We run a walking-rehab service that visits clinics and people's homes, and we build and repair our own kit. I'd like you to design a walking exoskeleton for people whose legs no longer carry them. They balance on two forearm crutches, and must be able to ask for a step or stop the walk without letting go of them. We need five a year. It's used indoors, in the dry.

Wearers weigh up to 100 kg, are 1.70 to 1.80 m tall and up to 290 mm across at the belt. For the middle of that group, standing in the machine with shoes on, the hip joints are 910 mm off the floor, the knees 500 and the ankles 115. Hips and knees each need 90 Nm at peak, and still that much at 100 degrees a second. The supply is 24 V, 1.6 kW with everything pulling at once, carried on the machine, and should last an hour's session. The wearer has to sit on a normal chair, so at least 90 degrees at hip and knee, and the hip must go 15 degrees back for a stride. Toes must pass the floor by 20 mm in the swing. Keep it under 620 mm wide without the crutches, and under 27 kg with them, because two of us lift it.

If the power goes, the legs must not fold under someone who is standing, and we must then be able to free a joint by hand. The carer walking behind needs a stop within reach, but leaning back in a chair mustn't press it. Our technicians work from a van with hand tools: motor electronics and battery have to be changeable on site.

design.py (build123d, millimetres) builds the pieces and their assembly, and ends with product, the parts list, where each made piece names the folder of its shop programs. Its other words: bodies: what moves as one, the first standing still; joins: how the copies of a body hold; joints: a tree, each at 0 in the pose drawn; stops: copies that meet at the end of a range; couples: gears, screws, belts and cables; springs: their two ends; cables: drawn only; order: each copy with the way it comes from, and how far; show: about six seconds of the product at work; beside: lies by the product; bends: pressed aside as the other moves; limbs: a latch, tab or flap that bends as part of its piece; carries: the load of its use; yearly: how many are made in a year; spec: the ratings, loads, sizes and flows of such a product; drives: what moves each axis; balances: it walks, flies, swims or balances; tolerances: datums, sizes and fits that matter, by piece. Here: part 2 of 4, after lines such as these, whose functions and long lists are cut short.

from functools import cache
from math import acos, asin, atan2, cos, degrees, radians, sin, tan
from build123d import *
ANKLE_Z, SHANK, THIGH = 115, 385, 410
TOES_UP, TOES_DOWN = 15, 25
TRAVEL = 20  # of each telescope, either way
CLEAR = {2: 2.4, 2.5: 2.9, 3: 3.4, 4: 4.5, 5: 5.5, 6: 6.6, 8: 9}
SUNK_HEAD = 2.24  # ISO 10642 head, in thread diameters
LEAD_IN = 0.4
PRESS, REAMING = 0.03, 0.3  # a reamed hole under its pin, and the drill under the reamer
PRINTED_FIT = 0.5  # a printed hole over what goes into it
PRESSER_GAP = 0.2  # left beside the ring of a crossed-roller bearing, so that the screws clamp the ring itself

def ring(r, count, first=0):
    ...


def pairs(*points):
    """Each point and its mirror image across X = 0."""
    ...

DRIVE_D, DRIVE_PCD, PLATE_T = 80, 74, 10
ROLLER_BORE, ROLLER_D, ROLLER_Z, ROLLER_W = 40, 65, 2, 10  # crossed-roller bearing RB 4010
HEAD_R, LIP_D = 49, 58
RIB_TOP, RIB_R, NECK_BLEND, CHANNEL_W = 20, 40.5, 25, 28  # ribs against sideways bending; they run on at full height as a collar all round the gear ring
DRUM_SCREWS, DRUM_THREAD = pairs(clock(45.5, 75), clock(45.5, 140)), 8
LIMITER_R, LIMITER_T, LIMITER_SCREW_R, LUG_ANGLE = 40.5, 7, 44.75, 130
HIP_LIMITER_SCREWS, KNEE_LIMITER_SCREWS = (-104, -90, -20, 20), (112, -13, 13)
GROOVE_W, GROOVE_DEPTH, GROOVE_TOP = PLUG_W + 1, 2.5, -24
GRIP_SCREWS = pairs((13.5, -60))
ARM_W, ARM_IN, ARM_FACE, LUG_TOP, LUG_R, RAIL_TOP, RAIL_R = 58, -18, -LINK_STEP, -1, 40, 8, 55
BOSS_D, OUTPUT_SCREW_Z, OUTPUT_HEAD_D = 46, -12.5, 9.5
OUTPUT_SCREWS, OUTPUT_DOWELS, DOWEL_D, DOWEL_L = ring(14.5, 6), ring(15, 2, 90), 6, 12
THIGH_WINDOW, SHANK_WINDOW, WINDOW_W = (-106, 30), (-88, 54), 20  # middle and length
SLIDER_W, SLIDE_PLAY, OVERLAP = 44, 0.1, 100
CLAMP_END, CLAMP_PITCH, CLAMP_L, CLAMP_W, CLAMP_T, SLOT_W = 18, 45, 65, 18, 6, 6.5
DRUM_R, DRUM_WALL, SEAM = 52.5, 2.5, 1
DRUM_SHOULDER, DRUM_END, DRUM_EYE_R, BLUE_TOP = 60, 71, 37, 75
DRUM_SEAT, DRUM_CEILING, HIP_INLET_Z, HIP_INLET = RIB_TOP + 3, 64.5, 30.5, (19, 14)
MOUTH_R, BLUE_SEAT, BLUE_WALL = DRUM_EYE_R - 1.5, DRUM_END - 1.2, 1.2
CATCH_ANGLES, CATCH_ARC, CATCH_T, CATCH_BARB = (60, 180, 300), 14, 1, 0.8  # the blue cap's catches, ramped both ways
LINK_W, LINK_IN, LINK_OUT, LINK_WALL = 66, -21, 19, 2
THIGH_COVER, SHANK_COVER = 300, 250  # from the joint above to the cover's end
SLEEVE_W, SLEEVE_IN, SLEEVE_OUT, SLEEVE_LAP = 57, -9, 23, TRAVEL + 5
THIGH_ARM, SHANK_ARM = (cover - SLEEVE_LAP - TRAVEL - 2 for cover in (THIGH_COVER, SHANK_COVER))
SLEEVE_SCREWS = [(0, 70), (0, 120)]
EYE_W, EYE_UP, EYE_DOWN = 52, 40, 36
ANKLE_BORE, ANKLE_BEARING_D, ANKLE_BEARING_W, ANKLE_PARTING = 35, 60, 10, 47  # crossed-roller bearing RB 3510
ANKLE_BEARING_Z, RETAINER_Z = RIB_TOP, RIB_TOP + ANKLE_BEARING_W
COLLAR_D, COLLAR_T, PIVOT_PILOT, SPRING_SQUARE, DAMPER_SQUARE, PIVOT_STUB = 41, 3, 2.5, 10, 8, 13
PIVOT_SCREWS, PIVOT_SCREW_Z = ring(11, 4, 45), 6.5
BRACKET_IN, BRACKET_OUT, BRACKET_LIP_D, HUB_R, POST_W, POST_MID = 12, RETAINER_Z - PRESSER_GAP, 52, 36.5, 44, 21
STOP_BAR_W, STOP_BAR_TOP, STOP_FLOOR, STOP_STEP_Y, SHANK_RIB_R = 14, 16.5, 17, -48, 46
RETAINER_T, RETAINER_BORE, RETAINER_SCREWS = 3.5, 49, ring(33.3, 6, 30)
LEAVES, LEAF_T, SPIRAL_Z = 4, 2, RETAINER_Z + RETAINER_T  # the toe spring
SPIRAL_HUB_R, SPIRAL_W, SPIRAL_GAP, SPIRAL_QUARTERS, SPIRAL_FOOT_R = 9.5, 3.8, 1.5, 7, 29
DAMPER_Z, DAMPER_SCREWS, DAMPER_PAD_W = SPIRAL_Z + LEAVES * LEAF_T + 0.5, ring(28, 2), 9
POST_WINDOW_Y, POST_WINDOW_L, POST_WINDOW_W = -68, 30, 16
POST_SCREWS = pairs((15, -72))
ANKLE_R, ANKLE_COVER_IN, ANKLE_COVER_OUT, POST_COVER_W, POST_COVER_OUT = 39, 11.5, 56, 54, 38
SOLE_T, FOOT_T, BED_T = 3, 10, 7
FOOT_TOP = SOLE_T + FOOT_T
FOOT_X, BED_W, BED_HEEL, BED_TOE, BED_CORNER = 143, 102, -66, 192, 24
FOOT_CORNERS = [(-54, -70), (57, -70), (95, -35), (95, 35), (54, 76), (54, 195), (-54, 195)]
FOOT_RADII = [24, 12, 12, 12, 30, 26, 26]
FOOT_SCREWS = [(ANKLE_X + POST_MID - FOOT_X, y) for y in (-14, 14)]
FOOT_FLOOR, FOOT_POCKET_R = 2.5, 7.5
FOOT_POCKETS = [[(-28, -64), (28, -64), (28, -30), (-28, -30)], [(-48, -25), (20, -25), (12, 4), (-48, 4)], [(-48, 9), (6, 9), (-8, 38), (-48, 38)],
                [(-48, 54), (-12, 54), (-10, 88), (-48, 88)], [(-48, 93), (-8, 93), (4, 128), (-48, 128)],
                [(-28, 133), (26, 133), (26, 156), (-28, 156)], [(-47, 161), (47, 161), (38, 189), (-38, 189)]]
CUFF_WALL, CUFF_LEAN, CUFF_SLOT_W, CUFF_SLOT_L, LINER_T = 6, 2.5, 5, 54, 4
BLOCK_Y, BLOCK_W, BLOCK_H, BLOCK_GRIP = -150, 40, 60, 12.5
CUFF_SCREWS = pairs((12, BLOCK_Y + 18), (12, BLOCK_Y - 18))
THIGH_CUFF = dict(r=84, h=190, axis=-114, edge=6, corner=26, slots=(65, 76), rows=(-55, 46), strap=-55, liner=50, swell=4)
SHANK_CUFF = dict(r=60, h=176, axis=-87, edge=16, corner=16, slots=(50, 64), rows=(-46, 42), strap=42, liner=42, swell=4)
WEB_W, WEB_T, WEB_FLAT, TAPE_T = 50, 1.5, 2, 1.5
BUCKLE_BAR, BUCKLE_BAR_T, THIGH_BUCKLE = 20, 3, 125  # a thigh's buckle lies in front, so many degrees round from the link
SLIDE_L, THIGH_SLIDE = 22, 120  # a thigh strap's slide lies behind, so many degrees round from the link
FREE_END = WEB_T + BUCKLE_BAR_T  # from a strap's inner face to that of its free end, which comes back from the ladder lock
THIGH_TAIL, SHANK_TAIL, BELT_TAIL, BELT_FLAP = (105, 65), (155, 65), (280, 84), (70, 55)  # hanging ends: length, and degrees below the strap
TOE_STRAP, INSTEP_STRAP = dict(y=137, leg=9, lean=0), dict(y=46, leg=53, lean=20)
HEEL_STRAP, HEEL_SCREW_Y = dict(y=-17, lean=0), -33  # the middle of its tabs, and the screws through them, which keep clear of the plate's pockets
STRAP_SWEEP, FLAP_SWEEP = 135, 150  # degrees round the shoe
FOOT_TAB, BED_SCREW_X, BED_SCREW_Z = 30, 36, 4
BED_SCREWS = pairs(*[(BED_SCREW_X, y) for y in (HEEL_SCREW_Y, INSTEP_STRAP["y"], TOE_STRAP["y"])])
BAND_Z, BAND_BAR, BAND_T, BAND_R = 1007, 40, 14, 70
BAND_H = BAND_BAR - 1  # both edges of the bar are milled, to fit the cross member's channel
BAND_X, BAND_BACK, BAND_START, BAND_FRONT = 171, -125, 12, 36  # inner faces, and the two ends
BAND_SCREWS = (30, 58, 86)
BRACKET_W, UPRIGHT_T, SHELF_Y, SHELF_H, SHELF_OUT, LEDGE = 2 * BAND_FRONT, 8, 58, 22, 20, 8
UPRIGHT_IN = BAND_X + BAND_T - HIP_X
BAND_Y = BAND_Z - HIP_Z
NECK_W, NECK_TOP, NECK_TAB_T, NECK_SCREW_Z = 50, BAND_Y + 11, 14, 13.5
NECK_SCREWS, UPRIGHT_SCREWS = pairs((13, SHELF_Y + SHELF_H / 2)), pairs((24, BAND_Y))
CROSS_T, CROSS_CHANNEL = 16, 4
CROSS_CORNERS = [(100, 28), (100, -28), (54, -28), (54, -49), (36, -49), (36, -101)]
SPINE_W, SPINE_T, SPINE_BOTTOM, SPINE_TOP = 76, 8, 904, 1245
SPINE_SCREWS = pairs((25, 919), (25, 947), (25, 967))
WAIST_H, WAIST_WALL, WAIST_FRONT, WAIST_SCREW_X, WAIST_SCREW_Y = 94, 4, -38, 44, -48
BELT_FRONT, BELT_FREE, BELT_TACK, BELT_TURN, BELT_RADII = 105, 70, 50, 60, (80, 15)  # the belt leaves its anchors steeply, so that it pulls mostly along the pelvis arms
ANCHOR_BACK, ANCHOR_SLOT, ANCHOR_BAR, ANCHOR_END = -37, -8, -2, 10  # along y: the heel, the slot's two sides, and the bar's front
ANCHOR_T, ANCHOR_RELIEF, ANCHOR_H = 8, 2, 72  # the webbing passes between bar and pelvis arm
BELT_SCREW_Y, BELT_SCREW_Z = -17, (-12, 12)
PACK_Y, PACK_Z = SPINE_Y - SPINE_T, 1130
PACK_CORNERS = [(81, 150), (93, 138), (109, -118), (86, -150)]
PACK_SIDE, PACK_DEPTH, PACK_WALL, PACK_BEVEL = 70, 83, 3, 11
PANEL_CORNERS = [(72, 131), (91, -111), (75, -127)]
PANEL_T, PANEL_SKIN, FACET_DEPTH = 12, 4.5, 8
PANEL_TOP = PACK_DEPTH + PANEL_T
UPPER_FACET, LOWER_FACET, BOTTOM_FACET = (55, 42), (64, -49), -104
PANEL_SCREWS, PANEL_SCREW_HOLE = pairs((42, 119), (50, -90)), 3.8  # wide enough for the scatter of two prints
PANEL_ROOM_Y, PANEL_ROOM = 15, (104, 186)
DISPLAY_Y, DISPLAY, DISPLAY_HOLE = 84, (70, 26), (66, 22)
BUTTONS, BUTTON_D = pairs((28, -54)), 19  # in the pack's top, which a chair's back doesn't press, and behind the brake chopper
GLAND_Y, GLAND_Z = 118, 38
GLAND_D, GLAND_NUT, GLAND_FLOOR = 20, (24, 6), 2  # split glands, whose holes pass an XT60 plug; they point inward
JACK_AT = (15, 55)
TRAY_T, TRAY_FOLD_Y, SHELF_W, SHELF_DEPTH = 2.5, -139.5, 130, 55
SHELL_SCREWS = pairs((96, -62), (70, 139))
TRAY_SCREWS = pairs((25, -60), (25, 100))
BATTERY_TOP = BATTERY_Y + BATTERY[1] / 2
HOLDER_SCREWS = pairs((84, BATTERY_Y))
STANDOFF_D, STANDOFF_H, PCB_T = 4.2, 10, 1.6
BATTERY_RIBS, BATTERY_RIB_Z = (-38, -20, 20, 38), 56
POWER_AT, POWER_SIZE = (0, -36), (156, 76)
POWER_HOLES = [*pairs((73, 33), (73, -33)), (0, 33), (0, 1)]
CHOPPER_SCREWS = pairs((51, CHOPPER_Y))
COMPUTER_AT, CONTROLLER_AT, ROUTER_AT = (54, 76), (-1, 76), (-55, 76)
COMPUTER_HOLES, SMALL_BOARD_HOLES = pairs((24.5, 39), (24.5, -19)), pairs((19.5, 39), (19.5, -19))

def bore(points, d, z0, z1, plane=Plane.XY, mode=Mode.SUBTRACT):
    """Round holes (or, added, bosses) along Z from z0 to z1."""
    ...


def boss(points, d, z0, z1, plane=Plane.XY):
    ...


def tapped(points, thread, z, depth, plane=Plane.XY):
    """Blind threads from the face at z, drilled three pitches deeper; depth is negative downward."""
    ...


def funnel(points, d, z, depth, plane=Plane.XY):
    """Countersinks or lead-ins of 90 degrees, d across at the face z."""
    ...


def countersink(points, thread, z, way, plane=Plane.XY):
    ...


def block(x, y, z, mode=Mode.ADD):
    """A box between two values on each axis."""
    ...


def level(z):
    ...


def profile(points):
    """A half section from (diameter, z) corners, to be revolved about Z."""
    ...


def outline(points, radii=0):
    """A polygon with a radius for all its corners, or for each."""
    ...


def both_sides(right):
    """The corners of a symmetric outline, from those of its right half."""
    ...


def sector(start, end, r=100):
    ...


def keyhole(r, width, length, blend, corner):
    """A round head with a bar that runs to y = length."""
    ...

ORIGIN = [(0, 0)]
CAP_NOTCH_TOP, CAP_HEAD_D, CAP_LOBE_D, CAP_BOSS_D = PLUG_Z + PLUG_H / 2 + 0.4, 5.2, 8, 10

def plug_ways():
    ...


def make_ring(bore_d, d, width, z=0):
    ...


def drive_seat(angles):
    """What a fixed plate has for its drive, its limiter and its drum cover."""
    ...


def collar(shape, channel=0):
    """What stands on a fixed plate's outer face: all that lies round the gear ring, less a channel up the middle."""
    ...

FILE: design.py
def arm_outline(length):
    return keyhole(HEAD_R, ARM_W, -length, 8, 3)


def arm_rails(length, r):
    """Two rails, from the radius r on, that guide the slider and stiffen the arm; their low upper ends are the lugs that meet the limiter."""
    with BuildSketch() as rails:
        add(arm_outline(length))
        Circle(r, mode=Mode.SUBTRACT)
        add(sector(-LUG_ANGLE, LUG_ANGLE), mode=Mode.SUBTRACT)
        Rectangle(SLIDER_W, 3 * length, mode=Mode.SUBTRACT)
    return rails.sketch


def arm_window(y, length):
    with BuildSketch() as window:
        with Locations((0, y)):
            SlotOverall(length, WINDOW_W, rotation=90)
    return window.sketch


def clamp_screws(length):
    return [(0, CLAMP_END - length), (0, CLAMP_END + CLAMP_PITCH - length)]


def cover_screws(length):
    return pairs((24, 24), (15.5, -95), (15.5, 8 - length))


ARM_DOWEL_DEPTH, ARM_DOWEL_DRILLED = DOWEL_D + 1, DOWEL_D + 2.5


def make_arm(length, window):
    with BuildPart() as arm:
        extrude(level(ARM_IN) * arm_outline(length), ARM_FACE - ARM_IN)
        extrude(level(ARM_FACE) * arm_rails(length, LUG_R), LUG_TOP - ARM_FACE)
        extrude(level(ARM_FACE) * arm_rails(length, RAIL_R), RAIL_TOP - ARM_FACE)
        boss(ORIGIN, BOSS_D, ARM_FACE, ROLLER_Z)  # clamps the bearing's inner ring
        bore(ORIGIN, ROLLER_BORE + 0.03, -PRESSER_GAP, ROLLER_Z)  # pilot for the output carrier
        funnel(ORIGIN, ROLLER_BORE + 0.03 + 2 * LEAD_IN, ROLLER_Z, -LEAD_IN)
        extrude(level(ARM_IN) * arm_window(*window), ARM_FACE - ARM_IN, mode=Mode.SUBTRACT)
        bore(OUTPUT_SCREWS, CLEAR[5], ARM_IN, 0)
        bore(OUTPUT_SCREWS, OUTPUT_HEAD_D, ARM_IN, OUTPUT_SCREW_Z)
        bore(OUTPUT_DOWELS, DOWEL_D - PRESS, -ARM_DOWEL_DEPTH, 0)
        bore(OUTPUT_DOWELS, DOWEL_D - REAMING, -ARM_DOWEL_DRILLED, 0)
        bore(OUTPUT_DOWELS, CLEAR[3], ARM_IN, 0)  # lets the dowels be driven out
        for points, thread in ((clamp_screws(length), 6), (CUFF_SCREWS, 5), (cover_screws(length), 3)):
            bore(points, thread, ARM_IN, ARM_FACE)
    return arm.part


def lead_groove():
    with BuildSketch() as groove:
        with Locations((0, (GROOVE_TOP + THIGH_WINDOW[0]) / 2)):
            RectangleRounded(GROOVE_W, GROOVE_TOP - THIGH_WINDOW[0], 5.5)
    return groove.sketch


def make_thigh_arm():
    with BuildPart() as arm:
        add(make_arm(THIGH_ARM, THIGH_WINDOW))
        extrude(level(ARM_FACE) * lead_groove(), -GROOVE_DEPTH, mode=Mode.SUBTRACT)  # the knee's leads leave their spiral under its outer turn
        bore(GRIP_SCREWS, 3, ARM_IN, ARM_FACE)
    return arm.part


def make_shank_arm():
    return make_arm(SHANK_ARM, SHANK_WINDOW)


def slider_slot(link, arm):
    """The clamp screws meet its ends at each end of the travel."""
    with BuildSketch() as slot:
        with Locations((0, link - arm + CLAMP_END + CLAMP_PITCH / 2)):
            SlotOverall(CLAMP_PITCH + 2 * TRAVEL + 6, SLOT_W, rotation=90)
    return slot.sketch


def thigh_slider_outline():
    return keyhole(HEAD_R, SLIDER_W - SLIDE_PLAY, THIGH - THIGH_ARM + OVERLAP, NECK_BLEND, 5)


def thigh_slider_ribs():
    return collar(thigh_slider_outline(), CHANNEL_W)


def make_thigh_slider():
    with BuildPart() as slider:
        extrude(thigh_slider_outline(), PLATE_T)
        extrude(thigh_slider_ribs(), RIB_TOP)
        extrude(slider_slot(THIGH, THIGH_ARM), PLATE_T, mode=Mode.SUBTRACT)
        drive_seat(KNEE_LIMITER_SCREWS)
        bore(SLEEVE_SCREWS, 3, 0, PLATE_T)
    return slider.part


def shank_slider_outline():
    half = (SLIDER_W - SLIDE_PLAY) / 2
    corners = [(half, SHANK - SHANK_ARM + OVERLAP), (half, EYE_UP + 14), (EYE_W / 2, EYE_UP), (EYE_W / 2, -EYE_DOWN)]
    return outline(both_sides(corners), [5, 20, 20, 24, 24, 20, 20, 5])


def shank_slider_ribs():
    with BuildSketch() as raised:
        add(shank_slider_outline())
        add(sector(-40, 40, SHANK), mode=Mode.INTERSECT)
        Circle(SHANK_RIB_R, mode=Mode.SUBTRACT)
        Rectangle(CHANNEL_W, 2 * SHANK, mode=Mode.SUBTRACT)
    return raised.sketch


def stop_bar():
    """The ankle's limiter: both its ends meet the cheeks of the foot bracket at once."""
    with BuildSketch() as bar:
        Rectangle(STOP_BAR_W, 2 * HUB_R)
        Circle(EYE_DOWN - 0.5, mode=Mode.INTERSECT)
        Circle(COLLAR_D / 2)
        fillet([v for v in bar.vertices() if abs(abs(v.X) - STOP_BAR_W / 2) < 0.01 and abs(v.Y) < COLLAR_D / 2], 5.2)
    return bar.sketch


PIVOT_SEAT_D, PIVOT_SEAT_Z, PIVOT_HEAD_D = ANKLE_BORE + 0.03, ANKLE_BEARING_Z - PIVOT_PILOT - PRESSER_GAP, 11


def make_shank_slider():
    with BuildPart() as slider:
        extrude(shank_slider_outline(), PLATE_T)
        extrude(shank_slider_ribs(), RIB_TOP)
        extrude(stop_bar(), STOP_BAR_TOP)
        boss(ORIGIN, COLLAR_D, 0, ANKLE_BEARING_Z)  # shoulder of the bearing's inner ring
        bore(ORIGIN, PIVOT_SEAT_D, PIVOT_SEAT_Z, ANKLE_BEARING_Z)
        funnel(ORIGIN, PIVOT_SEAT_D + 2 * LEAD_IN, ANKLE_BEARING_Z, -LEAD_IN)
        extrude(slider_slot(SHANK, SHANK_ARM), PLATE_T, mode=Mode.SUBTRACT)
        bore(PIVOT_SCREWS, CLEAR[6], 0, ANKLE_BEARING_Z)
        bore(PIVOT_SCREWS, PIVOT_HEAD_D, 0, PIVOT_SCREW_Z)
        bore(SLEEVE_SCREWS, 3, 0, PLATE_T)
    return slider.part


def make_clamp_plate():
    with BuildPart() as plate:
        with BuildSketch():
            RectangleRounded(CLAMP_W, CLAMP_L, 4)
        extrude(amount=CLAMP_T)
        bore(ring(CLAMP_PITCH / 2, 2), CLEAR[6], 0, CLAMP_T)
    return plate.part


# ================================================================ covers
def drum_half(side, hip):
    """The half of a drive's drum on the side +X or -X; the blue cap snaps into its mouth."""
    inner = DRUM_R - DRUM_WALL
    screws = [p for p in DRUM_SCREWS if p[0] * side > 0]
    with BuildPart() as drum:
        with BuildSketch(Plane.XZ):
            with BuildLine():
                ThreePointArc((DRUM_R, DRUM_SHOULDER), (46.5, DRUM_END - 4), (DRUM_EYE_R, DRUM_END))
                Polyline((DRUM_EYE_R, DRUM_END), (DRUM_EYE_R, BLUE_SEAT), (MOUTH_R, BLUE_SEAT), (MOUTH_R, DRUM_CEILING), (45, DRUM_CEILING),
                         (inner, DRUM_SHOULDER - 1), (inner, SEAM), (DRUM_R, SEAM), (DRUM_R, DRUM_SHOULDER))
            make_face()
        revolve(axis=Axis.Z)
        boss(screws, 9.6, RIB_TOP, DRUM_SHOULDER + 3)
        for x, y in screws:  # webs that tie the bosses to the wall
            with Locations(Pos(x, y, RIB_TOP) * Rot(0, 0, degrees(atan2(y, x)))):
                Box(5.5, 9.6, DRUM_SHOULDER - RIB_TOP, align=(Align.MIN, Align.CENTER, Align.MIN))
        bore(screws, 6.2, DRUM_SEAT, DRUM_END)
        bore(screws, CLEAR[3], RIB_TOP, DRUM_SEAT)
        neck = (NECK_W if hip else SLIDER_W) / 2 + 6.5
        block((-neck, neck), (0, DRUM_R), (0, RIB_TOP + 0.4), Mode.SUBTRACT)
        extrude(level(DRUM_CEILING) * plug_ways()[1], CAP_NOTCH_TOP - DRUM_CEILING, mode=Mode.SUBTRACT)  # over the phase plug
        if hip:
            with BuildSketch(Plane.XZ.offset(-DRUM_R)):
                with Locations((0, HIP_INLET_Z)):
                    RectangleRounded(*HIP_INLET, 3)  # the cable from the backpack comes in at a slant
            extrude(amount=2 * DRUM_WALL, mode=Mode.SUBTRACT)
        split(bisect_by=Plane.YZ.offset(0.1 * side), keep=Keep.TOP if side > 0 else Keep.BOTTOM)
    return drum.part


def make_hip_drum_a():
    return drum_half(1, True)


def make_hip_drum_b():
    return drum_half(-1, True)


def make_knee_drum_a():
    return drum_half(1, False)


def make_knee_drum_b():
    return drum_half(-1, False)


def make_drum_cap():
    """A fingernail in the notch prises it off, to reach the brake's release."""
    r, hook = DRUM_EYE_R - 0.3, MOUTH_R - 0.1
    with BuildPart() as cap:
        with BuildSketch(Plane.XZ):
            with BuildLine():
                TangentArc((0, BLUE_TOP), (r, DRUM_END), tangent=(1, 0))
                Polyline((r, DRUM_END), (r, BLUE_SEAT), (hook - CATCH_T, BLUE_SEAT), (hook - CATCH_T, DRUM_END - 0.7))
                TangentArc((0, BLUE_TOP - BLUE_WALL), (hook - CATCH_T, DRUM_END - 0.7), tangent=(1, 0))
                Line((0, BLUE_TOP - BLUE_WALL), (0, BLUE_TOP))
            make_face()
        revolve(axis=Axis.Z)
        catch = outline([(hook - CATCH_T, BLUE_SEAT), (hook, BLUE_SEAT), (hook, DRUM_CEILING + 0.1), (MOUTH_R + CATCH_BARB, DRUM_CEILING - CATCH_BARB),
                         (hook - 0.2, DRUM_CEILING - 3), (hook - CATCH_T, DRUM_CEILING - 3)])
        for angle in CATCH_ANGLES:
            revolve(Rot(0, 0, -angle - CATCH_ARC / 2) * (Plane.YZ * catch), Axis.Z, CATCH_ARC)
        bore([(0, -r - 6.8)], 16, BLUE_SEAT, BLUE_TOP)
    return cap.part


def link_bar(width, z0, z1, corner, y0, y1):
    """A bar along Y with rounded long edges."""
    with BuildPart() as bar:
        with BuildSketch(Plane.XZ.offset(-y0)):
            with Locations((0, (z0 + z1) / 2)):
                RectangleRounded(width, z1 - z0, corner)
        extrude(amount=y0 - y1)
    return bar.part


@cache
def link_shell(length, arm):
    """The outer link's skin: a dish over the arm's head that runs on as a closed bar."""
    wall = LINK_WALL
    with BuildPart() as shell:
        add(link_bar(LINK_W, LINK_IN + 8, LINK_OUT, 5, 0, -length))
        bore(ORIGIN, 2 * (DRUM_R + SEAM), -SEAM, LINK_OUT)
        with BuildPart() as dish:
            extrude(level(LINK_IN) * keyhole(DRUM_R, LINK_W, -length, 12, 0), -SEAM - LINK_IN)
            fillet([e for e in dish.edges().group_by(Axis.Z)[0] if e.center().Y > 1 - length], 3)
        add(link_bar(LINK_W - 2 * wall, LINK_IN + 8, LINK_OUT - wall, 3, 0, wall - length), mode=Mode.SUBTRACT)
        with BuildPart(mode=Mode.SUBTRACT) as room:
            extrude(level(LINK_IN + wall) * keyhole(DRUM_R - wall, LINK_W - 2 * wall, wall - length, 14, 0), -SEAM - LINK_IN - wall)
        add(link_bar(SLEEVE_W + 0.8, ARM_FACE + SLEEVE_IN - 0.4, ARM_FACE + SLEEVE_OUT + 0.4, 4.4, wall - length, -length), mode=Mode.SUBTRACT)
        boss(cover_screws(arm), 10, LINK_IN + wall, ARM_IN)
        bore(cover_screws(arm), CLEAR[3], LINK_IN, ARM_IN)
        countersink(cover_screws(arm), 3, LINK_IN, 1)
        block((-BLOCK_W / 2 - 0.5, BLOCK_W / 2 + 0.5), (BLOCK_Y - BLOCK_H / 2 - 0.5, BLOCK_Y + BLOCK_H / 2 + 0.5), (LINK_IN, ARM_IN), Mode.SUBTRACT)
        bore(clamp_screws(arm), 8, LINK_OUT - wall, LINK_OUT)  # for the key that frees the telescope
    return shell.part


def link_half(length, arm, side):
    """Tongues on each half reach under the other one."""
    under = LINK_OUT - LINK_WALL
    with BuildPart() as half:
        add(link_shell(length, arm))
        split(bisect_by=Plane.YZ.offset(0.1 * side), keep=Keep.TOP if side > 0 else Keep.BOTTOM)
        for y in (-80 + 10 * side, clamp_screws(arm)[0][1] + CLAMP_PITCH / 2 + 8 * side):
            block((side * 0.1, side * 8), (y - 6, y + 6), (under - 1.7, under))
            block((-side * 5, side * 0.1), (y - 6, y + 6), (under - 1.7, under - 0.2))
    return half.part


def make_thigh_cover_a():
    return link_half(THIGH_COVER, THIGH_ARM, 1)


def make_thigh_cover_b():
    return link_half(THIGH_COVER, THIGH_ARM, -1)


def make_shank_cover_a():
    return link_half(SHANK_COVER, SHANK_ARM, 1)


def make_shank_cover_b():
    return link_half(SHANK_COVER, SHANK_ARM, -1)


def sleeve(mark, drum_r, drum_from, inboard_end):
    """The inner link's skin. Its scale is read against the end of the outer cover, which lies at mark."""
    top, bottom, wall = mark + SLEEVE_LAP, min(inboard_end, 0), LINK_WALL
    with BuildPart() as part:
        add(link_bar(SLEEVE_W, SLEEVE_IN, SLEEVE_OUT, 4, top, bottom))
        add(link_bar(SLEEVE_W - 2 * wall, SLEEVE_IN + wall, SLEEVE_OUT - wall, 2, top, bottom), mode=Mode.SUBTRACT)
        block((-6, 6), (SLEEVE_SCREWS[0][1] - 8, top - 5), (SLEEVE_IN + wall, 0))  # rib that lies on the slider
        bore(ORIGIN, 2 * drum_r, drum_from, SLEEVE_OUT)
        block((-SLEEVE_W, SLEEVE_W), (bottom - 1, 0), (drum_from, SLEEVE_OUT), Mode.SUBTRACT)
        block((-SLEEVE_W, SLEEVE_W), (bottom - 1, inboard_end), (SLEEVE_IN, drum_from), Mode.SUBTRACT)
        bore(SLEEVE_SCREWS, CLEAR[3], SLEEVE_IN, 0)
        countersink(SLEEVE_SCREWS, 3, SLEEVE_IN, 1)
        for step in range(-TRAVEL, TRAVEL + 1, 5):
            with Locations((0, mark + step, SLEEVE_OUT)):
                Box(10 if step % 10 else 18, 1, 0.8, mode=Mode.SUBTRACT)
    return part.part


def make_thigh_sleeve():
    return sleeve(THIGH - THIGH_COVER, DRUM_R + 0.8, 0, DRUM_R + 0.8)


def make_shank_sleeve():
    """Its inner face is closed and smooth over the ankle bone."""
    return sleeve(SHANK - SHANK_COVER, ANKLE_R + 0.8, ANKLE_COVER_IN - SEAM, 3 - ANKLE_R)


POST_FOOT = FOOT_TOP - ANKLE_Z


def make_ankle_cover():
    wall = DRUM_WALL
    with BuildPart() as cover:
        with BuildSketch(Plane.XZ):
            with BuildLine():
                TangentArc((0, ANKLE_COVER_OUT), (ANKLE_R - 4, ANKLE_COVER_OUT - 2.5), tangent=(1, 0))
                RadiusArc((ANKLE_R - 4, ANKLE_COVER_OUT - 2.5), (ANKLE_R, ANKLE_COVER_OUT - 7), 4.6)
                Polyline((ANKLE_R, ANKLE_COVER_OUT - 7), (ANKLE_R, ANKLE_COVER_IN), (0, ANKLE_COVER_IN), (0, ANKLE_COVER_OUT))
            make_face()
        revolve(axis=Axis.Z)
        add(link_bar(POST_COVER_W + 8, 0, POST_COVER_OUT + 7, 4, -22, -41))  # collar under the drum
        add(link_bar(POST_COVER_W, 0, POST_COVER_OUT, 4, -41, POST_FOOT + 0.5))
        split(bisect_by=level(ANKLE_COVER_IN))
        bore(ORIGIN, 2 * HUB_R + 1, 0, ANKLE_COVER_OUT - 6)
        bore(ORIGIN, 45, 0, ANKLE_COVER_OUT - 3)  # over the damper
        block((wall - POST_COVER_W / 2, POST_COVER_W / 2 - wall), (POST_FOOT, 0), (0, POST_COVER_OUT - wall), Mode.SUBTRACT)
        boss(POST_SCREWS, 10, BRACKET_OUT, POST_COVER_OUT - wall)
        bore(POST_SCREWS, CLEAR[3], BRACKET_OUT, POST_COVER_OUT)
        countersink(POST_SCREWS, 3, POST_COVER_OUT, -1)
    return cover.part


# ================================================================ ankle and foot
def foot_bracket_outline():
    return keyhole(HUB_R, POST_W, POST_FOOT, 12, 0)


def post_window():
    with BuildSketch() as window:
        with Locations((0, POST_WINDOW_Y)):
            SlotOverall(POST_WINDOW_L, POST_WINDOW_W, rotation=90)
    return window.sketch


def stop_cheeks():
    """What the bar's sweep leaves of the right bracket's inner face: a cheek on each side of it, and the post."""
    with BuildSketch() as cheeks:
        Circle(HUB_R)
        for turn in (-TOES_UP, (TOES_DOWN - TOES_UP) / 2, TOES_DOWN):
            Rectangle(STOP_BAR_W, 3 * HUB_R, rotation=turn, mode=Mode.SUBTRACT)
        for half in (0, 180):
            add(sector(half - TOES_DOWN, half + TOES_UP), mode=Mode.SUBTRACT)
        with Locations((0, (STOP_STEP_Y + POST_FOOT) / 2)):
            Rectangle(POST_W, STOP_STEP_Y - POST_FOOT)
    return cheeks.sketch

POST_END = Plane(origin=(0, POST_FOOT, POST_MID), x_dir=(1, 0, 0), z_dir=(0, 1, 0))
POST_THREAD, RETAINER_THREAD, POST_COVER_THREAD = 17, 8, 6


def make_foot_bracket():
    with BuildPart() as bracket:
        extrude(level(STOP_FLOOR) * foot_bracket_outline(), BRACKET_OUT - STOP_FLOOR)
        extrude(level(BRACKET_IN) * stop_cheeks(), STOP_FLOOR - BRACKET_IN)
        extrude(level(BRACKET_IN) * post_window(), BRACKET_OUT - BRACKET_IN, mode=Mode.SUBTRACT)
        bore(ORIGIN, BRACKET_LIP_D, BRACKET_IN, BRACKET_OUT)
        bore(ORIGIN, ANKLE_BEARING_D, ANKLE_BEARING_Z, BRACKET_OUT)
        funnel(ORIGIN, ANKLE_BEARING_D + 2 * LEAD_IN, BRACKET_OUT, -LEAD_IN)
        tapped(RETAINER_SCREWS, 3, BRACKET_OUT, -RETAINER_THREAD)
        tapped(POST_SCREWS, 3, BRACKET_OUT, -POST_COVER_THREAD)
        tapped([(y, 0) for x, y in FOOT_SCREWS], 8, 0, POST_THREAD, POST_END)
    return bracket.part


def make_left_foot_bracket():
    with BuildPart() as bracket:
        add(mirror(make_foot_bracket(), Plane.YZ, mode=Mode.PRIVATE))
    return bracket.part


PIVOT_D, PIVOT_END, COLLAR_TOP, PIVOT_TOP = ANKLE_BORE - 0.01, ANKLE_BEARING_Z - PIVOT_PILOT, RETAINER_Z + COLLAR_T, DAMPER_Z + 10
PIVOT_SEAT = [(PIVOT_D - 2 * LEAD_IN, PIVOT_END), (PIVOT_D, PIVOT_END + LEAD_IN), (PIVOT_D, RETAINER_Z), (COLLAR_D, RETAINER_Z)]
PIVOT_HEAD = [(COLLAR_D, COLLAR_TOP), (PIVOT_STUB, COLLAR_TOP), (PIVOT_STUB, PIVOT_TOP - 3), (PIVOT_STUB - 6, PIVOT_TOP)]
SQUARE_CORNER, BORE_CORNER = 1.5, 1.3
PIVOT_SQUARES = [(SPRING_SQUARE - 0.05, COLLAR_TOP), (DAMPER_SQUARE - 0.05, DAMPER_Z - 0.3)]  # for the square bores of toe spring and damper


def square(side, corner):
    with BuildSketch() as shape:
        RectangleRounded(side, side, corner)
    return shape.sketch


def make_ankle_pivot():
    """Its collar clamps the bearing's inner ring on the slider."""
    with BuildPart() as pivot:
        revolve(profile([(0, PIVOT_END), *PIVOT_SEAT, *PIVOT_HEAD, (0, PIVOT_TOP)]), Axis.Z)
        for side, z in PIVOT_SQUARES:
            with BuildSketch(level(z)):
                Circle(PIVOT_STUB)
                add(square(side, SQUARE_CORNER), mode=Mode.SUBTRACT)
            extrude(amount=PIVOT_TOP - z, mode=Mode.SUBTRACT)
        bore(PIVOT_SCREWS, 6, PIVOT_END, COLLAR_TOP)
    return pivot.part


HIP_SPACER = (8.5, 16, -UPRIGHT_IN - UPRIGHT_T)


def damper_pads():
    with BuildSketch() as pads:
        Rectangle(DAMPER_PAD_W, 3 * HUB_R)
        Circle(HUB_R, mode=Mode.INTERSECT)
        Circle(RETAINER_BORE / 2, mode=Mode.SUBTRACT)
    return pads.sketch


def retainer_relief():
    """The toe spring's coils breathe over it."""
    with BuildSketch() as relief:
        Circle(SPIRAL_FOOT_R)
        add(damper_pads(), mode=Mode.SUBTRACT)
        fillet([v for v in relief.vertices() if abs(Vector(v).length - SPIRAL_FOOT_R) < 0.01 and abs(v.Y) > 1], 2.6)
    return relief.sketch


def make_bearing_retainer():
    """It clamps the bearing's outer ring; its two pads carry the damper, and its rim the toe spring's foot."""
    with BuildPart() as retainer:
        add(make_ring(RETAINER_BORE, 2 * HUB_R, RETAINER_T, RETAINER_Z))
        extrude(level(COLLAR_TOP) * retainer_relief(), SPIRAL_Z - COLLAR_TOP, mode=Mode.SUBTRACT)
        extrude(level(RETAINER_Z) * damper_pads(), DAMPER_Z - RETAINER_Z)
        bore(RETAINER_SCREWS, CLEAR[3], RETAINER_Z, DAMPER_Z)
        bore(DAMPER_SCREWS, 4, RETAINER_Z, DAMPER_Z)
    return retainer.part


def make_toe_spring():
    """One of four leaves of a flat spiral that holds the foot level from both sides, with 0.6 N m a degree. Plate, shoe and a limp foot (1.5 N m)
    and a relaxed calf (2 to 5 N m) let the toes sink 6 to 11 degrees, and the damper delays it by 0.03 s. In stance it brakes the shank with up to 9 N m.
    It winds up as the toes go down: 660 MPa at the upper stop, 1100 at the lower."""
    r, rise, eye = SPIRAL_HUB_R + SPIRAL_GAP, (SPIRAL_W + SPIRAL_GAP) / 4, 2
    *quarters, last = [r + rise * (k + 0.5) for k in range(SPIRAL_QUARTERS + 1)]
    with BuildPart() as spring:
        with BuildSketch() as leaf:
            Circle(HUB_R)
            Circle(SPIRAL_FOOT_R, mode=Mode.SUBTRACT)
            add(sector(22, 160), mode=Mode.INTERSECT)
            add(strip((-rise / 2, -r), 180, [*[(-90, radius) for radius in quarters], (-40, last), (80, 5), 4], SPIRAL_W))
            fillet([v for v in leaf.vertices() if abs(Vector(v).length - SPIRAL_FOOT_R) < 0.01], 1.5)
            Circle(SPIRAL_HUB_R)
            add(outline([(-rise / 2, -r - SPIRAL_W), (SPIRAL_HUB_R, -r - SPIRAL_W), (SPIRAL_HUB_R, 0), (-rise / 2, 0)], [0, SPIRAL_HUB_R, 0, 0]))
            with Locations((-rise / 2, eye - r)):
                Circle(eye, mode=Mode.SUBTRACT)
            add(square(SPRING_SQUARE, BORE_CORNER), mode=Mode.SUBTRACT)
            with Locations(*RETAINER_SCREWS[:3]):
                Circle(CLEAR[3] / 2, mode=Mode.SUBTRACT)
        extrude(amount=LEAF_T / 2, both=True)
    return spring.part


DAMPER_EAR_T, DAMPER_H = 1.6, 10.3


def make_damper_body():
    with BuildPart() as damper:
        with BuildSketch():
            Circle(23.5)
            SlotOverall(65, 14, rotation=90)
        extrude(amount=DAMPER_EAR_T)
        boss(ORIGIN, 42.8, 0, DAMPER_H)
        bore(ORIGIN, 14.05, 0, DAMPER_H)
        bore(DAMPER_SCREWS, CLEAR[4], 0, DAMPER_EAR_T)
    return damper.part


def make_damper_rotor():
    with BuildPart() as rotor:
        with BuildSketch():
            Circle(7)
            Rectangle(DAMPER_SQUARE, DAMPER_SQUARE, mode=Mode.SUBTRACT)
        extrude(amount=DAMPER_H)
    return rotor.part


def make_right_foot_plate():
    with BuildPart() as plate:
        extrude(outline(FOOT_CORNERS, FOOT_RADII), FOOT_T)
        for pocket in FOOT_POCKETS:
            extrude(level(FOOT_FLOOR) * outline(pocket, FOOT_POCKET_R), FOOT_T, mode=Mode.SUBTRACT)
        bore(FOOT_SCREWS, CLEAR[8], 0, FOOT_T)
        countersink(FOOT_SCREWS, 8, 0, 1)
        bore(BED_SCREWS, 5, 0, FOOT_T)
    return plate.part


def make_left_foot_plate():
    with BuildPart() as plate:
        add(mirror(make_right_foot_plate(), Plane.YZ, mode=Mode.PRIVATE))
    return plate.part


def make_sole():
    with BuildPart() as sole:
        with BuildSketch():
            add(outline(FOOT_CORNERS, FOOT_RADII))
            offset(amount=-1)
        extrude(amount=SOLE_T)
    return sole.part


def tab_width(strap):
    return WEB_W / cos(radians(strap["lean"]))


def make_footbed():
    with BuildPart() as bed:
        with BuildSketch():
            with Locations((0, (BED_TOE + BED_HEEL) / 2)):
                RectangleRounded(BED_W, BED_TOE - BED_HEEL, BED_CORNER)
        extrude(amount=BED_T)
        for strap in (TOE_STRAP, INSTEP_STRAP, HEEL_STRAP):  # pockets that squeeze the straps' tabs onto the plate
            y = (strap["y"] - tab_width(strap) / 2 - 1, strap["y"] + tab_width(strap) / 2 + 1)
            for side in (1, -1):
                block((side * (BED_W / 2 - FOOT_TAB - 1), side * BED_W), y, (0, WEB_T - 0.3), Mode.SUBTRACT)
                block((side * (BED_W / 2 - 2 * WEB_T), side * BED_W), y, (0, 2 * WEB_T), Mode.SUBTRACT)
        bore(BED_SCREWS, CLEAR[5], 0, BED_T)
        bore(BED_SCREWS, 10.5, BED_SCREW_Z, BED_T)
    return bed.part


# ================================================================ strips that are bent or laid along a course
def strip(start, heading, course, t):
    """The edge view of a strip t thick. Its right face leaves start along heading; the course is
    lengths and (angle, inner radius) turns, positive to the left."""
    at, faces = Vector(*start), ([], [])
    for move in course:
        left = Vector(0, 1).rotate(Axis.Z, heading)
        if isinstance(move, tuple):
            angle, r = move
            centre = at + left * (r + t if angle > 0 else -r)
            turned = [[centre + (at + left * side - centre).rotate(Axis.Z, angle * part) for part in (0, 0.5, 1)] for side in (0, t)]
            for edges, points in zip(faces, turned):
                edges.append(Edge.make_three_point_arc(*points))
            at, heading = turned[0][2], heading + angle
        else:
            run = Vector(move, 0).rotate(Axis.Z, heading)
            for edges, side in zip(faces, (0, t)):
                edges.append(Edge.make_line(at + left * side, at + left * side + run))
            at += run
    with BuildSketch() as shape:
        with BuildLine():
            add(faces[0] + faces[1])
            Line(faces[0][0] @ 0, faces[1][0] @ 0)
            Line(faces[0][-1] @ 1, faces[1][-1] @ 1)
        make_face()
    return shape.sketch


def make_strip(start, heading, course, t, width):
    with BuildPart() as part:
        extrude(strip(start, heading, course, t), width / 2, both=True)
    return part.part


def strap_knee(cuff):
    """Where a leg strap leaves the cuff's circle for the buckle: the angle, and the centre of that bend."""
    r, bend = cuff["r"], 15
    angle = 180 - degrees(asin(29 / (r - bend)))
    return angle, bend, Vector(r - bend, WEB_FLAT).rotate(Axis.Z, angle)


def leg_strap_course(cuff, buckle, free, tack):
    """From a cuff's wing to the buckle, which lies so many degrees round from the link and is drawn toward -X. The free end runs back
    over the strap for free degrees; the other end goes through the slot and round the wing's edge, and on along tack to where it is bar-tacked to the strap."""
    r, (angle, bend, centre) = cuff["r"], strap_knee(cuff)
    slot = cuff["slots"][0] + degrees((CUFF_SLOT_W / 2 + WEB_FLAT) / r)
    edge = degrees(acos((cuff["edge"] - 3) / (r - CUFF_WALL)))
    start, lead = Vector(r + FREE_END + WEB_T, -WEB_FLAT).rotate(Axis.Z, angle - free), centre.Y - BUCKLE_BAR
    back = [WEB_FLAT, (free, r + FREE_END), WEB_FLAT, (180 - angle, bend + FREE_END), lead, (180, BUCKLE_BAR_T / 2)]
    round_leg = [lead, (angle - 180, bend), WEB_FLAT, (slot + 180 - buckle - angle, r), WEB_FLAT]
    anchor = [(-180, CUFF_WALL / 2), WEB_FLAT, (edge - slot, r - CUFF_WALL - WEB_T), *tack]
    return (start.X, start.Y), angle - free + 90, back + round_leg + anchor, WEB_T, WEB_W


THIGH_FRONT_COURSE = leg_strap_course(THIGH_CUFF, THIGH_BUCKLE, 32, [WEB_FLAT, (-10, 10), 16])
THIGH_COURSE, SHANK_COURSE = leg_strap_course(THIGH_CUFF, 360 - THIGH_BUCKLE, 15, [30]), leg_strap_course(SHANK_CUFF, 180, 55, [25])


def make_thigh_front_strap():
    return make_strip(*THIGH_FRONT_COURSE)


def make_thigh_strap():
    return make_strip(*THIGH_COURSE)


def make_shank_strap():
    return make_strip(*SHANK_COURSE)


def belt_course():
    """Half of the belt, drawn with the buckle toward -X: from its free end through the ladder lock, round the anchor's bar, and back to be box-stitched."""
    (front, side), turn, loop = BELT_RADII, radians(BELT_TURN), ANCHOR_END + 2
    slant = (BELT_FRONT - loop - front * (1 - cos(turn)) - side * cos(turn)) / sin(turn)
    across = BAND_X - ANCHOR_T - WEB_T - BUCKLE_BAR - front * sin(turn) - slant * cos(turn) - side * (1 - sin(turn))
    bar = ANCHOR_T - ANCHOR_RELIEF
    closing = degrees(asin((bar - 0.2) / BELT_TACK))
    course = [BELT_FREE, (180, BUCKLE_BAR_T / 2), across, (-BELT_TURN, front), slant, (BELT_TURN - 90, side), loop - ANCHOR_BAR,
              (180, bar / 2), loop - ANCHOR_BAR, (90 - BELT_TURN + closing, side + WEB_T + bar), BELT_TACK - 2]
    return (-BELT_FRONT - FREE_END - WEB_T, BUCKLE_BAR + BELT_FREE), -90, course, WEB_T, WEB_W


def make_waist_belt():
    return make_strip(*belt_course())


def anchor_outline():
    root, wide = BAND_H / 2, ANCHOR_H / 2
    corners = [(ANCHOR_BACK, root), (ANCHOR_SLOT - 6, wide), (ANCHOR_END, wide)]
    return outline([*corners, *[(y, -z) for y, z in reversed(corners)]], 6)


def anchor_slot():
    with BuildSketch() as slot:
        with Locations(((ANCHOR_SLOT + ANCHOR_BAR) / 2, 0)):
            RectangleRounded(ANCHOR_BAR - ANCHOR_SLOT, WEB_W + 5, 2.7)
    return slot.sketch


def anchor_relief():
    with BuildSketch() as relief:
        with Locations((ANCHOR_SLOT + 1, 0)):
            RectangleRounded(WEB_W / 2, WEB_W + 2, 3.2, align=(Align.MIN, Align.CENTER))
    return relief.sketch


ANCHOR_SCREWS = [(BELT_SCREW_Y, z) for z in BELT_SCREW_Z]


def make_belt_anchor():
    with BuildPart() as anchor:
        extrude(anchor_outline(), ANCHOR_T)
        extrude(anchor_slot(), ANCHOR_T, mode=Mode.SUBTRACT)
        extrude(anchor_relief(), ANCHOR_RELIEF, mode=Mode.SUBTRACT)
        bore(ANCHOR_SCREWS, CLEAR[5], 0, ANCHOR_T)
        countersink(ANCHOR_SCREWS, 5, ANCHOR_T, -1)
    return anchor.part


def make_tail(length, drop):
    """The last length of a strap's free end, which leaves it along X and hangs at drop degrees below it."""
    half, down = WEB_W / 2 / sin(radians(drop)), Vector(1, 0).rotate(Axis.Z, -drop)
    across = Vector(0, WEB_W / 2).rotate(Axis.Z, -drop)
    with BuildPart() as tail:
        extrude(outline([(-half, 0), (half, 0), *[tuple(down * length + across * side)[:2] for side in (1, -1)]]), WEB_T / 2, both=True)
    return tail.part


def make_thigh_tail():
    return make_tail(*THIGH_TAIL)


def make_shank_tail():
    return make_tail(*SHANK_TAIL)


def make_belt_tail():
    return make_tail(*BELT_TAIL)


def make_belt_flap():
    return make_tail(*BELT_FLAP)


def make_buckle():
    with BuildPart() as buckle:
        with BuildSketch(Plane.YZ):
            RectangleRounded(54, WEB_W + 10, 5)
            with Locations((0, WEB_W / 2 + 7), (0, -WEB_W / 2 - 7)):
                SlotOverall(22, 12, mode=Mode.SUBTRACT)  # finger notches at the catches
        extrude(amount=4, both=True)
        web = (-WEB_W / 2 - 0.5, WEB_W / 2 + 0.5)
        for side in (1, -1):
            block((-4, 4), (side * (BUCKLE_BAR - 4), side * BUCKLE_BAR), web, Mode.SUBTRACT)
            for face in (1, -1):
                block((face * BUCKLE_BAR_T / 2, face * 4), (side * BUCKLE_BAR, side * 30), web, Mode.SUBTRACT)
    return buckle.part


def make_strap_slide():
    with BuildPart() as slide:
        with BuildSketch(Plane.YZ):
            RectangleRounded(SLIDE_L, WEB_W + 8, 3)
            with GridLocations(9, 0, 2, 1):
                Rectangle(5, WEB_W + 1, mode=Mode.SUBTRACT)
        extrude(amount=3, both=True)
        block((-0.8, WEB_T), (-SLIDE_L, SLIDE_L), (-WEB_W / 2, WEB_W / 2), Mode.SUBTRACT)
    return slide.part


HEEL_LEG = HEEL_STRAP["y"] + WEB_W / 2 - BED_HEEL - BED_CORNER
HEEL_COURSE = (BED_W / 2 + WEB_T, -WEB_W / 2), 90, [HEEL_LEG, (90, BED_CORNER), BED_W - 2 * BED_CORNER, (90, BED_CORNER), HEEL_LEG], WEB_T


def foot_tab(side):
    """The edge view of a tab under the footbed, with its bend up round the edge."""
    return Plane((0, 0, 0), x_dir=(side, 0, 0), z_dir=(0, -side, 0)) * strip((BED_W / 2 - FOOT_TAB, 0), 0, [FOOT_TAB - WEB_T, (90, WEB_T)], WEB_T)


def make_heel_strap():
    """It stands on edge round the heel. The tabs at its two ends are cut in one with it, from 100 mm webbing."""
    with BuildPart() as part:
        extrude(level(2 * WEB_T + WEB_W / 2) * strip(*HEEL_COURSE), WEB_W / 2, both=True)
        for side in (1, -1):
            extrude(foot_tab(side), WEB_W / 2, both=True)
        bore(pairs((BED_SCREW_X, HEEL_STRAP["y"] - HEEL_SCREW_Y)), CLEAR[5], 0, WEB_T)
    return part.part


def foot_arch(side):
    """Angle and inner radius: the flap (side 1) lies on the strap (side -1), with hook tape and loop tape between them."""
    return FLAP_SWEEP if side > 0 else STRAP_SWEEP, (BED_W + side * (WEB_T + 2 * TAPE_T)) / 2


LOOP_TAPE_R = foot_arch(-1)[1] + WEB_T


def make_tape(r):
    first = 180 - STRAP_SWEEP + 3
    start = Vector(r + TAPE_T, 0).rotate(Axis.Z, first)
    return make_strip((start.X, start.Y), first + 90, [(FLAP_SWEEP - 3 - first, r)], TAPE_T, WEB_W - 4)


def strap_plane(strap, side):
    lean = radians(strap["lean"])
    return Plane((0, 0, 2 * WEB_T), x_dir=(side, 0, 0), z_dir=(0, -side * cos(lean), side * sin(lean)))


def foot_strap(strap, side):
    """A tab under the footbed, a leg that leans forward, and an arch over the shoe."""
    leaning, slant = strap_plane(strap, side), WEB_W / 2 * tan(radians(strap["lean"]))
    with BuildPart() as part:
        extrude(leaning * strip((BED_W / 2 + WEB_T, -slant), 90, [strap["leg"] + slant, foot_arch(side), WEB_FLAT], WEB_T), WEB_W / 2, both=True)
        split(bisect_by=level(leaning.origin.Z))
        extrude(foot_tab(side), tab_width(strap) / 2, both=True)
        bore([(side * BED_SCREW_X, 0)], CLEAR[5], 0, WEB_T)
    return part.part


def make_toe_strap():
    return foot_strap(TOE_STRAP, -1)


def make_toe_flap():
    return foot_strap(TOE_STRAP, 1)


def make_instep_strap():
    return foot_strap(INSTEP_STRAP, -1)


def make_instep_flap():
    return foot_strap(INSTEP_STRAP, 1)


# ================================================================ cuffs: X points outward from the leg's axis, Z up
LEANING = Plane.XY.rotated((0, CUFF_LEAN, 0))


def cuff_seat(cuff):
    """The flatter arc under the liner, which leaves the wall thickest at the block: its centre's x, radius and half angle."""
    r, half = cuff["r"] - CUFF_WALL, radians(cuff["liner"])
    chord, rise = r * sin(half), r * (1 - cos(half)) - cuff["swell"]
    radius = (chord**2 + rise**2) / (2 * rise)
    return r - cuff["swell"] - radius, radius, degrees(asin(chord / radius))


def cuff_shell(cuff):
    r, h, seat = cuff["r"], cuff["h"], ARM_IN - cuff["axis"]
    screws = [(x, y - BLOCK_Y) for x, y in CUFF_SCREWS]
    with BuildPart() as shell:
        boss(ORIGIN, 2 * r, -h, h, LEANING)
        with BuildSketch(Plane.YZ):
            RectangleRounded(BLOCK_W, BLOCK_H, 4)  # the block that stands on the arm
        extrude(amount=seat)
        centre, radius, _ = cuff_seat(cuff)
        with BuildSketch(LEANING):
            Circle(r - CUFF_WALL)
            with Locations((centre, 0)):
                Circle(radius, mode=Mode.INTERSECT)
        extrude(amount=h, both=True, mode=Mode.SUBTRACT)
        corners = [(cuff["edge"], -h / 2), (2 * r, -h / 2), (2 * r, h / 2), (cuff["edge"], h / 2)]
        extrude(Plane.XZ * outline(corners, [cuff["corner"] * 0.6, 0, 0, cuff["corner"]]), 2 * r, both=True, mode=Mode.INTERSECT)
        for angle in (*cuff["slots"], *[-a for a in cuff["slots"]]):
            for z in cuff["rows"]:
                # Under the strap the second slot is blind, so that all from the first to the wing's edge takes the pull
                depth = 2 if z == cuff["strap"] and abs(angle) == cuff["slots"][1] else 2 * CUFF_WALL
                with BuildSketch(LEANING.location * Rot(0, 0, angle) * Plane.YZ.offset(r - depth).location):
                    with Locations((0, z)):
                        RectangleRounded(CUFF_SLOT_W, CUFF_SLOT_L, 2)
                extrude(amount=depth + CUFF_WALL, mode=Mode.SUBTRACT)
        bore(screws, CLEAR[5], 0, seat, Plane.YZ)
        bore(screws, SUNK_HEAD * 5, 0, seat - BLOCK_GRIP, Plane.YZ)
        countersink(screws, 5, seat - BLOCK_GRIP, 1, Plane.YZ)
    return shell.part


def make_thigh_cuff():
    return cuff_shell(THIGH_CUFF)


def make_shank_cuff():
    return cuff_shell(SHANK_CUFF)


def liner_course(cuff):
    centre, r, half = cuff_seat(cuff)
    return (centre + r * cos(radians(half)), -r * sin(radians(half))), 90 - half, [(2 * half, r - LINER_T)], LINER_T, cuff["h"] - 20


def make_thigh_liner():
    return make_strip(*liner_course(THIGH_CUFF))


def make_shank_liner():
    return make_strip(*liner_course(SHANK_CUFF))


# ================================================================ pelvis
ARM_COURSE = [BAND_X - BAND_R - BAND_START, (90, BAND_R), BAND_FRONT - BAND_BACK - BAND_R]
BACK_FACE, SIDE_FACE = Plane.XZ.offset(-BAND_BACK), Plane.YZ.offset(BAND_X)
BACK_THREADS = [*[(x, 0, 6) for x in BAND_SCREWS], (WAIST_SCREW_X, 0, 4)]
SIDE_THREADS = [*[(y, 0, 8) for y in (0, *[x for x, _ in UPRIGHT_SCREWS])], *[(y, z, 5) for y, z in ANCHOR_SCREWS], (WAIST_SCREW_Y, 0, 4)]


def make_pelvis_arm():
    with BuildPart() as arm:
        extrude(strip((BAND_START, BAND_BACK - BAND_T), 0, ARM_COURSE, BAND_T), BAND_H / 2, both=True)
        for face, threads in ((BACK_FACE, BACK_THREADS), (SIDE_FACE, SIDE_THREADS)):
            for along, z, thread in threads:
                bore([(along, z)], thread, 0, BAND_T, face)
    return arm.part


def cross_outline():
    return outline(both_sides(CROSS_CORNERS), [5, 5, 6, 4, 6, 4, 4, 6, 4, 6, 5, 5])


CROSS_BOLTS, CROSS_HEAD_Z, CROSS_HEAD_D = pairs(*[(x, 0) for x in BAND_SCREWS]), CROSS_T - 6.5, 11
CROSS_THREADS = [(x, z - BAND_Z) for x, z in SPINE_SCREWS]
CROSS_THREAD = 11


def make_cross_member():
    with BuildPart() as member:
        extrude(cross_outline(), CROSS_T)
        block((-BAND_X, BAND_X), (-BAND_H / 2 - 0.05, BAND_H / 2 + 0.05), (0, CROSS_CHANNEL), Mode.SUBTRACT)
        bore(CROSS_BOLTS, CLEAR[6], 0, CROSS_T)
        bore(CROSS_BOLTS, CROSS_HEAD_D, CROSS_HEAD_Z, CROSS_T)
        tapped(CROSS_THREADS, 5, CROSS_T, -CROSS_THREAD)
    return member.part


UPRIGHT_TOP, NECK_THREAD = BAND_Y + BAND_H / 2, 14


def hip_bracket_outline():
    half = BRACKET_W / 2
    return outline(both_sides([(half, UPRIGHT_TOP), (half, SHELF_Y)]), [6, 10, 10, 6])  # a finger's room to the raised thigh


def make_hip_bracket():
    wide = (-BRACKET_W, BRACKET_W)
    with BuildPart() as bracket:
        extrude(level(UPRIGHT_IN - LEDGE) * hip_bracket_outline(), SHELF_OUT - UPRIGHT_IN + LEDGE)
        block(wide, (SHELF_Y + SHELF_H, UPRIGHT_TOP), (UPRIGHT_IN + UPRIGHT_T, SHELF_OUT), Mode.SUBTRACT)
        block(wide, (BAND_Y - BAND_H / 2, UPRIGHT_TOP), (UPRIGHT_IN - LEDGE, UPRIGHT_IN), Mode.SUBTRACT)  # the pelvis arm lies on this ledge
        block((-NECK_W / 2, NECK_W / 2), (SHELF_Y, UPRIGHT_TOP), (0, SHELF_OUT), Mode.SUBTRACT)  # notch for the hip plate's neck
        bore([(0, BAND_Y), *UPRIGHT_SCREWS], CLEAR[8], UPRIGHT_IN, 0)
        tapped(NECK_SCREWS, 6, 0, -NECK_THREAD)
    return bracket.part


def make_hip_spacer():
    return make_ring(*HIP_SPACER)


def make_waist_shell():
    side = WAIST_FRONT - BAND_BACK - BAND_R
    course = [side, (90, BAND_R - WAIST_WALL), 2 * (BAND_X - BAND_R), (90, BAND_R - WAIST_WALL), side]
    with BuildPart() as shell:
        extrude(strip((-BAND_X, WAIST_FRONT), -90, course, WAIST_WALL), WAIST_H / 2, both=True)
        fillet(shell.edges().filter_by(Axis.X).group_by(Axis.Y)[-1], 15)
        bore(pairs((WAIST_SCREW_X, 0)), CLEAR[4], -WAIST_WALL, 0, BACK_FACE)
        countersink(pairs((WAIST_SCREW_X, 0)), 4, -WAIST_WALL, 1, BACK_FACE)
        bore([(WAIST_SCREW_Y, 0)], CLEAR[4], -BAND_X, BAND_X, Plane.YZ)
        for side in (1, -1):
            countersink([(WAIST_SCREW_Y, 0)], 4, side * (BAND_X - WAIST_WALL), side, Plane.YZ)
    return shell.part


def make_pad(width, height, t, corner=10):
    with BuildPart() as pad:
        with BuildSketch():
            RectangleRounded(width, height, corner)
        extrude(amount=t)
    return pad.part


def make_waist_pad():
    return make_pad(200, WAIST_H - 10, 10)


def make_back_pad():
    return make_pad(SPINE_W, 170, 25)


def make_spine():
    with BuildPart() as spine:
        with BuildSketch():
            with Locations((0, (SPINE_TOP + SPINE_BOTTOM) / 2 - PACK_Z)):
                RectangleRounded(SPINE_W, SPINE_TOP - SPINE_BOTTOM, 3)
        extrude(amount=SPINE_T)
        bore([(x, z - PACK_Z) for x, z in SPINE_SCREWS], CLEAR[5], 0, SPINE_T)
        bore(TRAY_SCREWS, 5, 0, SPINE_T)
    return spine.part


# ================================================================ backpack
def pack_outline(inset, r):
    with BuildSketch() as shape:
        add(outline(both_sides(PACK_CORNERS)))
        if inset:
            offset(amount=-inset, kind=Kind.INTERSECTION)
        fillet(shape.vertices(), r)
    return shape.sketch


SIDE_LEAN = degrees(asin((PACK_CORNERS[2][0] - PACK_CORNERS[1][0]) / (Vector(PACK_CORNERS[2]) - Vector(PACK_CORNERS[1])).length))


def side_wall(side, y, z):
    """A plane on the outside of the backpack's right or left wall."""
    x = PACK_CORNERS[1][0] + (PACK_CORNERS[1][1] - y) * tan(radians(SIDE_LEAN))
    return Plane((side * x, y, z), x_dir=(0, 0, 1), z_dir=(side * cos(radians(SIDE_LEAN)), sin(radians(SIDE_LEAN)), 0))


JACK_FACE = side_wall(-1, *JACK_AT)
TOP_FACE = Plane((0, PACK_CORNERS[0][1], 0), x_dir=(1, 0, 0), z_dir=(0, 1, 0))


def make_pack_shell():
    wall = PACK_WALL
    with BuildPart() as shell:
        extrude(pack_outline(0, 10), PACK_SIDE)
        loft([level(PACK_SIDE) * pack_outline(0, 10), level(PACK_DEPTH) * pack_outline(PACK_BEVEL, 5)], ruled=True)
        extrude(pack_outline(wall, 7), PACK_SIDE - 1, mode=Mode.SUBTRACT)
        loft([level(PACK_SIDE - 1) * pack_outline(wall, 7), level(PACK_DEPTH - wall) * pack_outline(PACK_BEVEL + 1.5, 4)], ruled=True, mode=Mode.SUBTRACT)
        boss(SHELL_SCREWS, 18, TRAY_T, 14)
        bore(SHELL_SCREWS, 5, TRAY_T, 11)  # for heat-set inserts
        with BuildSketch(level(PACK_DEPTH - wall)):
            with Locations((0, PANEL_ROOM_Y + 20)):
                RectangleRounded(PANEL_ROOM[0], PANEL_ROOM[1] - 40, 6)
        extrude(amount=wall, mode=Mode.SUBTRACT)
        y, roof = BATTERY_TOP + 0.2, PACK_DEPTH - wall
        rib = outline([(y, roof), (y, BATTERY_RIB_Z + 3), (y + 2, BATTERY_RIB_Z), (y + 6, BATTERY_RIB_Z), (y + 24, roof)])
        for x in BATTERY_RIBS:  # they keep the battery on its shelf in a fall
            extrude(Plane.YZ.offset(x) * rib, wall / 2, both=True)
        bore(PANEL_SCREWS, PANEL_SCREW_HOLE, roof, PACK_DEPTH)
        bore(ORIGIN, 8 + PRINTED_FIT, -wall - 1, 1, JACK_FACE)
        bore(BUTTONS, BUTTON_D + PRINTED_FIT, -wall - 1, 1, TOP_FACE)
        for side in (1, -1):
            face, (flats, depth) = side_wall(side, GLAND_Y, GLAND_Z), GLAND_NUT
            boss(ORIGIN, flats + 9, -depth - GLAND_FLOOR, -1, face)
            bore(ORIGIN, GLAND_D + PRINTED_FIT, -depth - GLAND_FLOOR, 0, face)
            with BuildSketch(face):
                RegularPolygon((flats + PRINTED_FIT) / 2, 6, major_radius=False)  # holds the gland's nut flush
            extrude(amount=-depth, mode=Mode.SUBTRACT)
            with BuildSketch(*[side_wall(side, y + 7 * k, 40) for y in (-45, 55) for k in range(5)]):
                SlotOverall(36, 3)  # vents, low and high
            extrude(amount=wall + 1, both=True, mode=Mode.SUBTRACT)
    return shell.part


def make_pack_panel():
    def flank(y):
        (x0, y0), (x1, y1) = PANEL_CORNERS[:2]
        return x0 + (x1 - x0) * (y - y0) / (y1 - y0)

    def facet(inner, outer, y):
        with BuildSketch(Plane.XZ.offset(-y)) as wedge:
            Polygon((inner, PANEL_TOP), (2 * outer - inner, PANEL_TOP - 2 * FACET_DEPTH), (2 * outer - inner, PANEL_TOP), align=None)
        return wedge.sketch

    top, bottom = PANEL_CORNERS[0][1], PANEL_CORNERS[2][1]
    with BuildPart() as panel:
        extrude(level(PACK_DEPTH) * outline(both_sides(PANEL_CORNERS), 3), PANEL_T)
        for side in (1, -1):
            for (inner, start), end in ((UPPER_FACET, top), (LOWER_FACET, bottom)):
                loft([facet(side * inner, side * flank(y), y) for y in (start, end)], mode=Mode.SUBTRACT)
        with BuildSketch(Plane.YZ):
            Polygon((BOTTOM_FACET, PANEL_TOP), (bottom, PANEL_TOP - FACET_DEPTH), (bottom, PANEL_TOP), align=None)
        extrude(amount=100, both=True, mode=Mode.SUBTRACT)
        with BuildSketch(level(PACK_DEPTH)):
            with Locations((0, PANEL_ROOM_Y)):
                RectangleRounded(*PANEL_ROOM, 6)
        extrude(amount=PANEL_T - PANEL_SKIN, mode=Mode.SUBTRACT)
        with Locations((0, DISPLAY_Y, PANEL_TOP)):
            Box(DISPLAY_HOLE[0] + 0.4, DISPLAY_HOLE[1] + 0.4, 2 * PANEL_T, mode=Mode.SUBTRACT)
        bore(PANEL_SCREWS, 4, PACK_DEPTH, PACK_DEPTH + 6.5)  # for heat-set inserts
    return panel.part


def shifted(points, to):
    return [(x + to[0], y + to[1]) for x, y in points]


SMALL_STANDOFFS = shifted(COMPUTER_HOLES, COMPUTER_AT) + shifted(SMALL_BOARD_HOLES, CONTROLLER_AT) + shifted(SMALL_BOARD_HOLES, ROUTER_AT)
POWER_STANDOFFS = shifted(POWER_HOLES, POWER_AT)
TRAY_HOLES = [(SHELL_SCREWS, CLEAR[4]), (TRAY_SCREWS, CLEAR[5]), (SMALL_STANDOFFS + POWER_STANDOFFS, STANDOFF_D), (HOLDER_SCREWS + CHOPPER_SCREWS, 5.4)]

def tray_outline():
    """The tray's flat face, cut back where the battery shelf folds away from it."""
    with BuildSketch() as shape:
        add(pack_outline(PACK_WALL + 0.5, 6.5))
        with Locations((0, TRAY_FOLD_Y - 10)):
            Rectangle(SHELF_W + 2 * TRAY_T, 20, mode=Mode.SUBTRACT)
        with Locations(*pairs(((SHELF_W + TRAY_T) / 2, TRAY_FOLD_Y))):
            SlotOverall(4 * TRAY_T, TRAY_T, rotation=90, mode=Mode.SUBTRACT)  # bend reliefs
    return shape.sketch
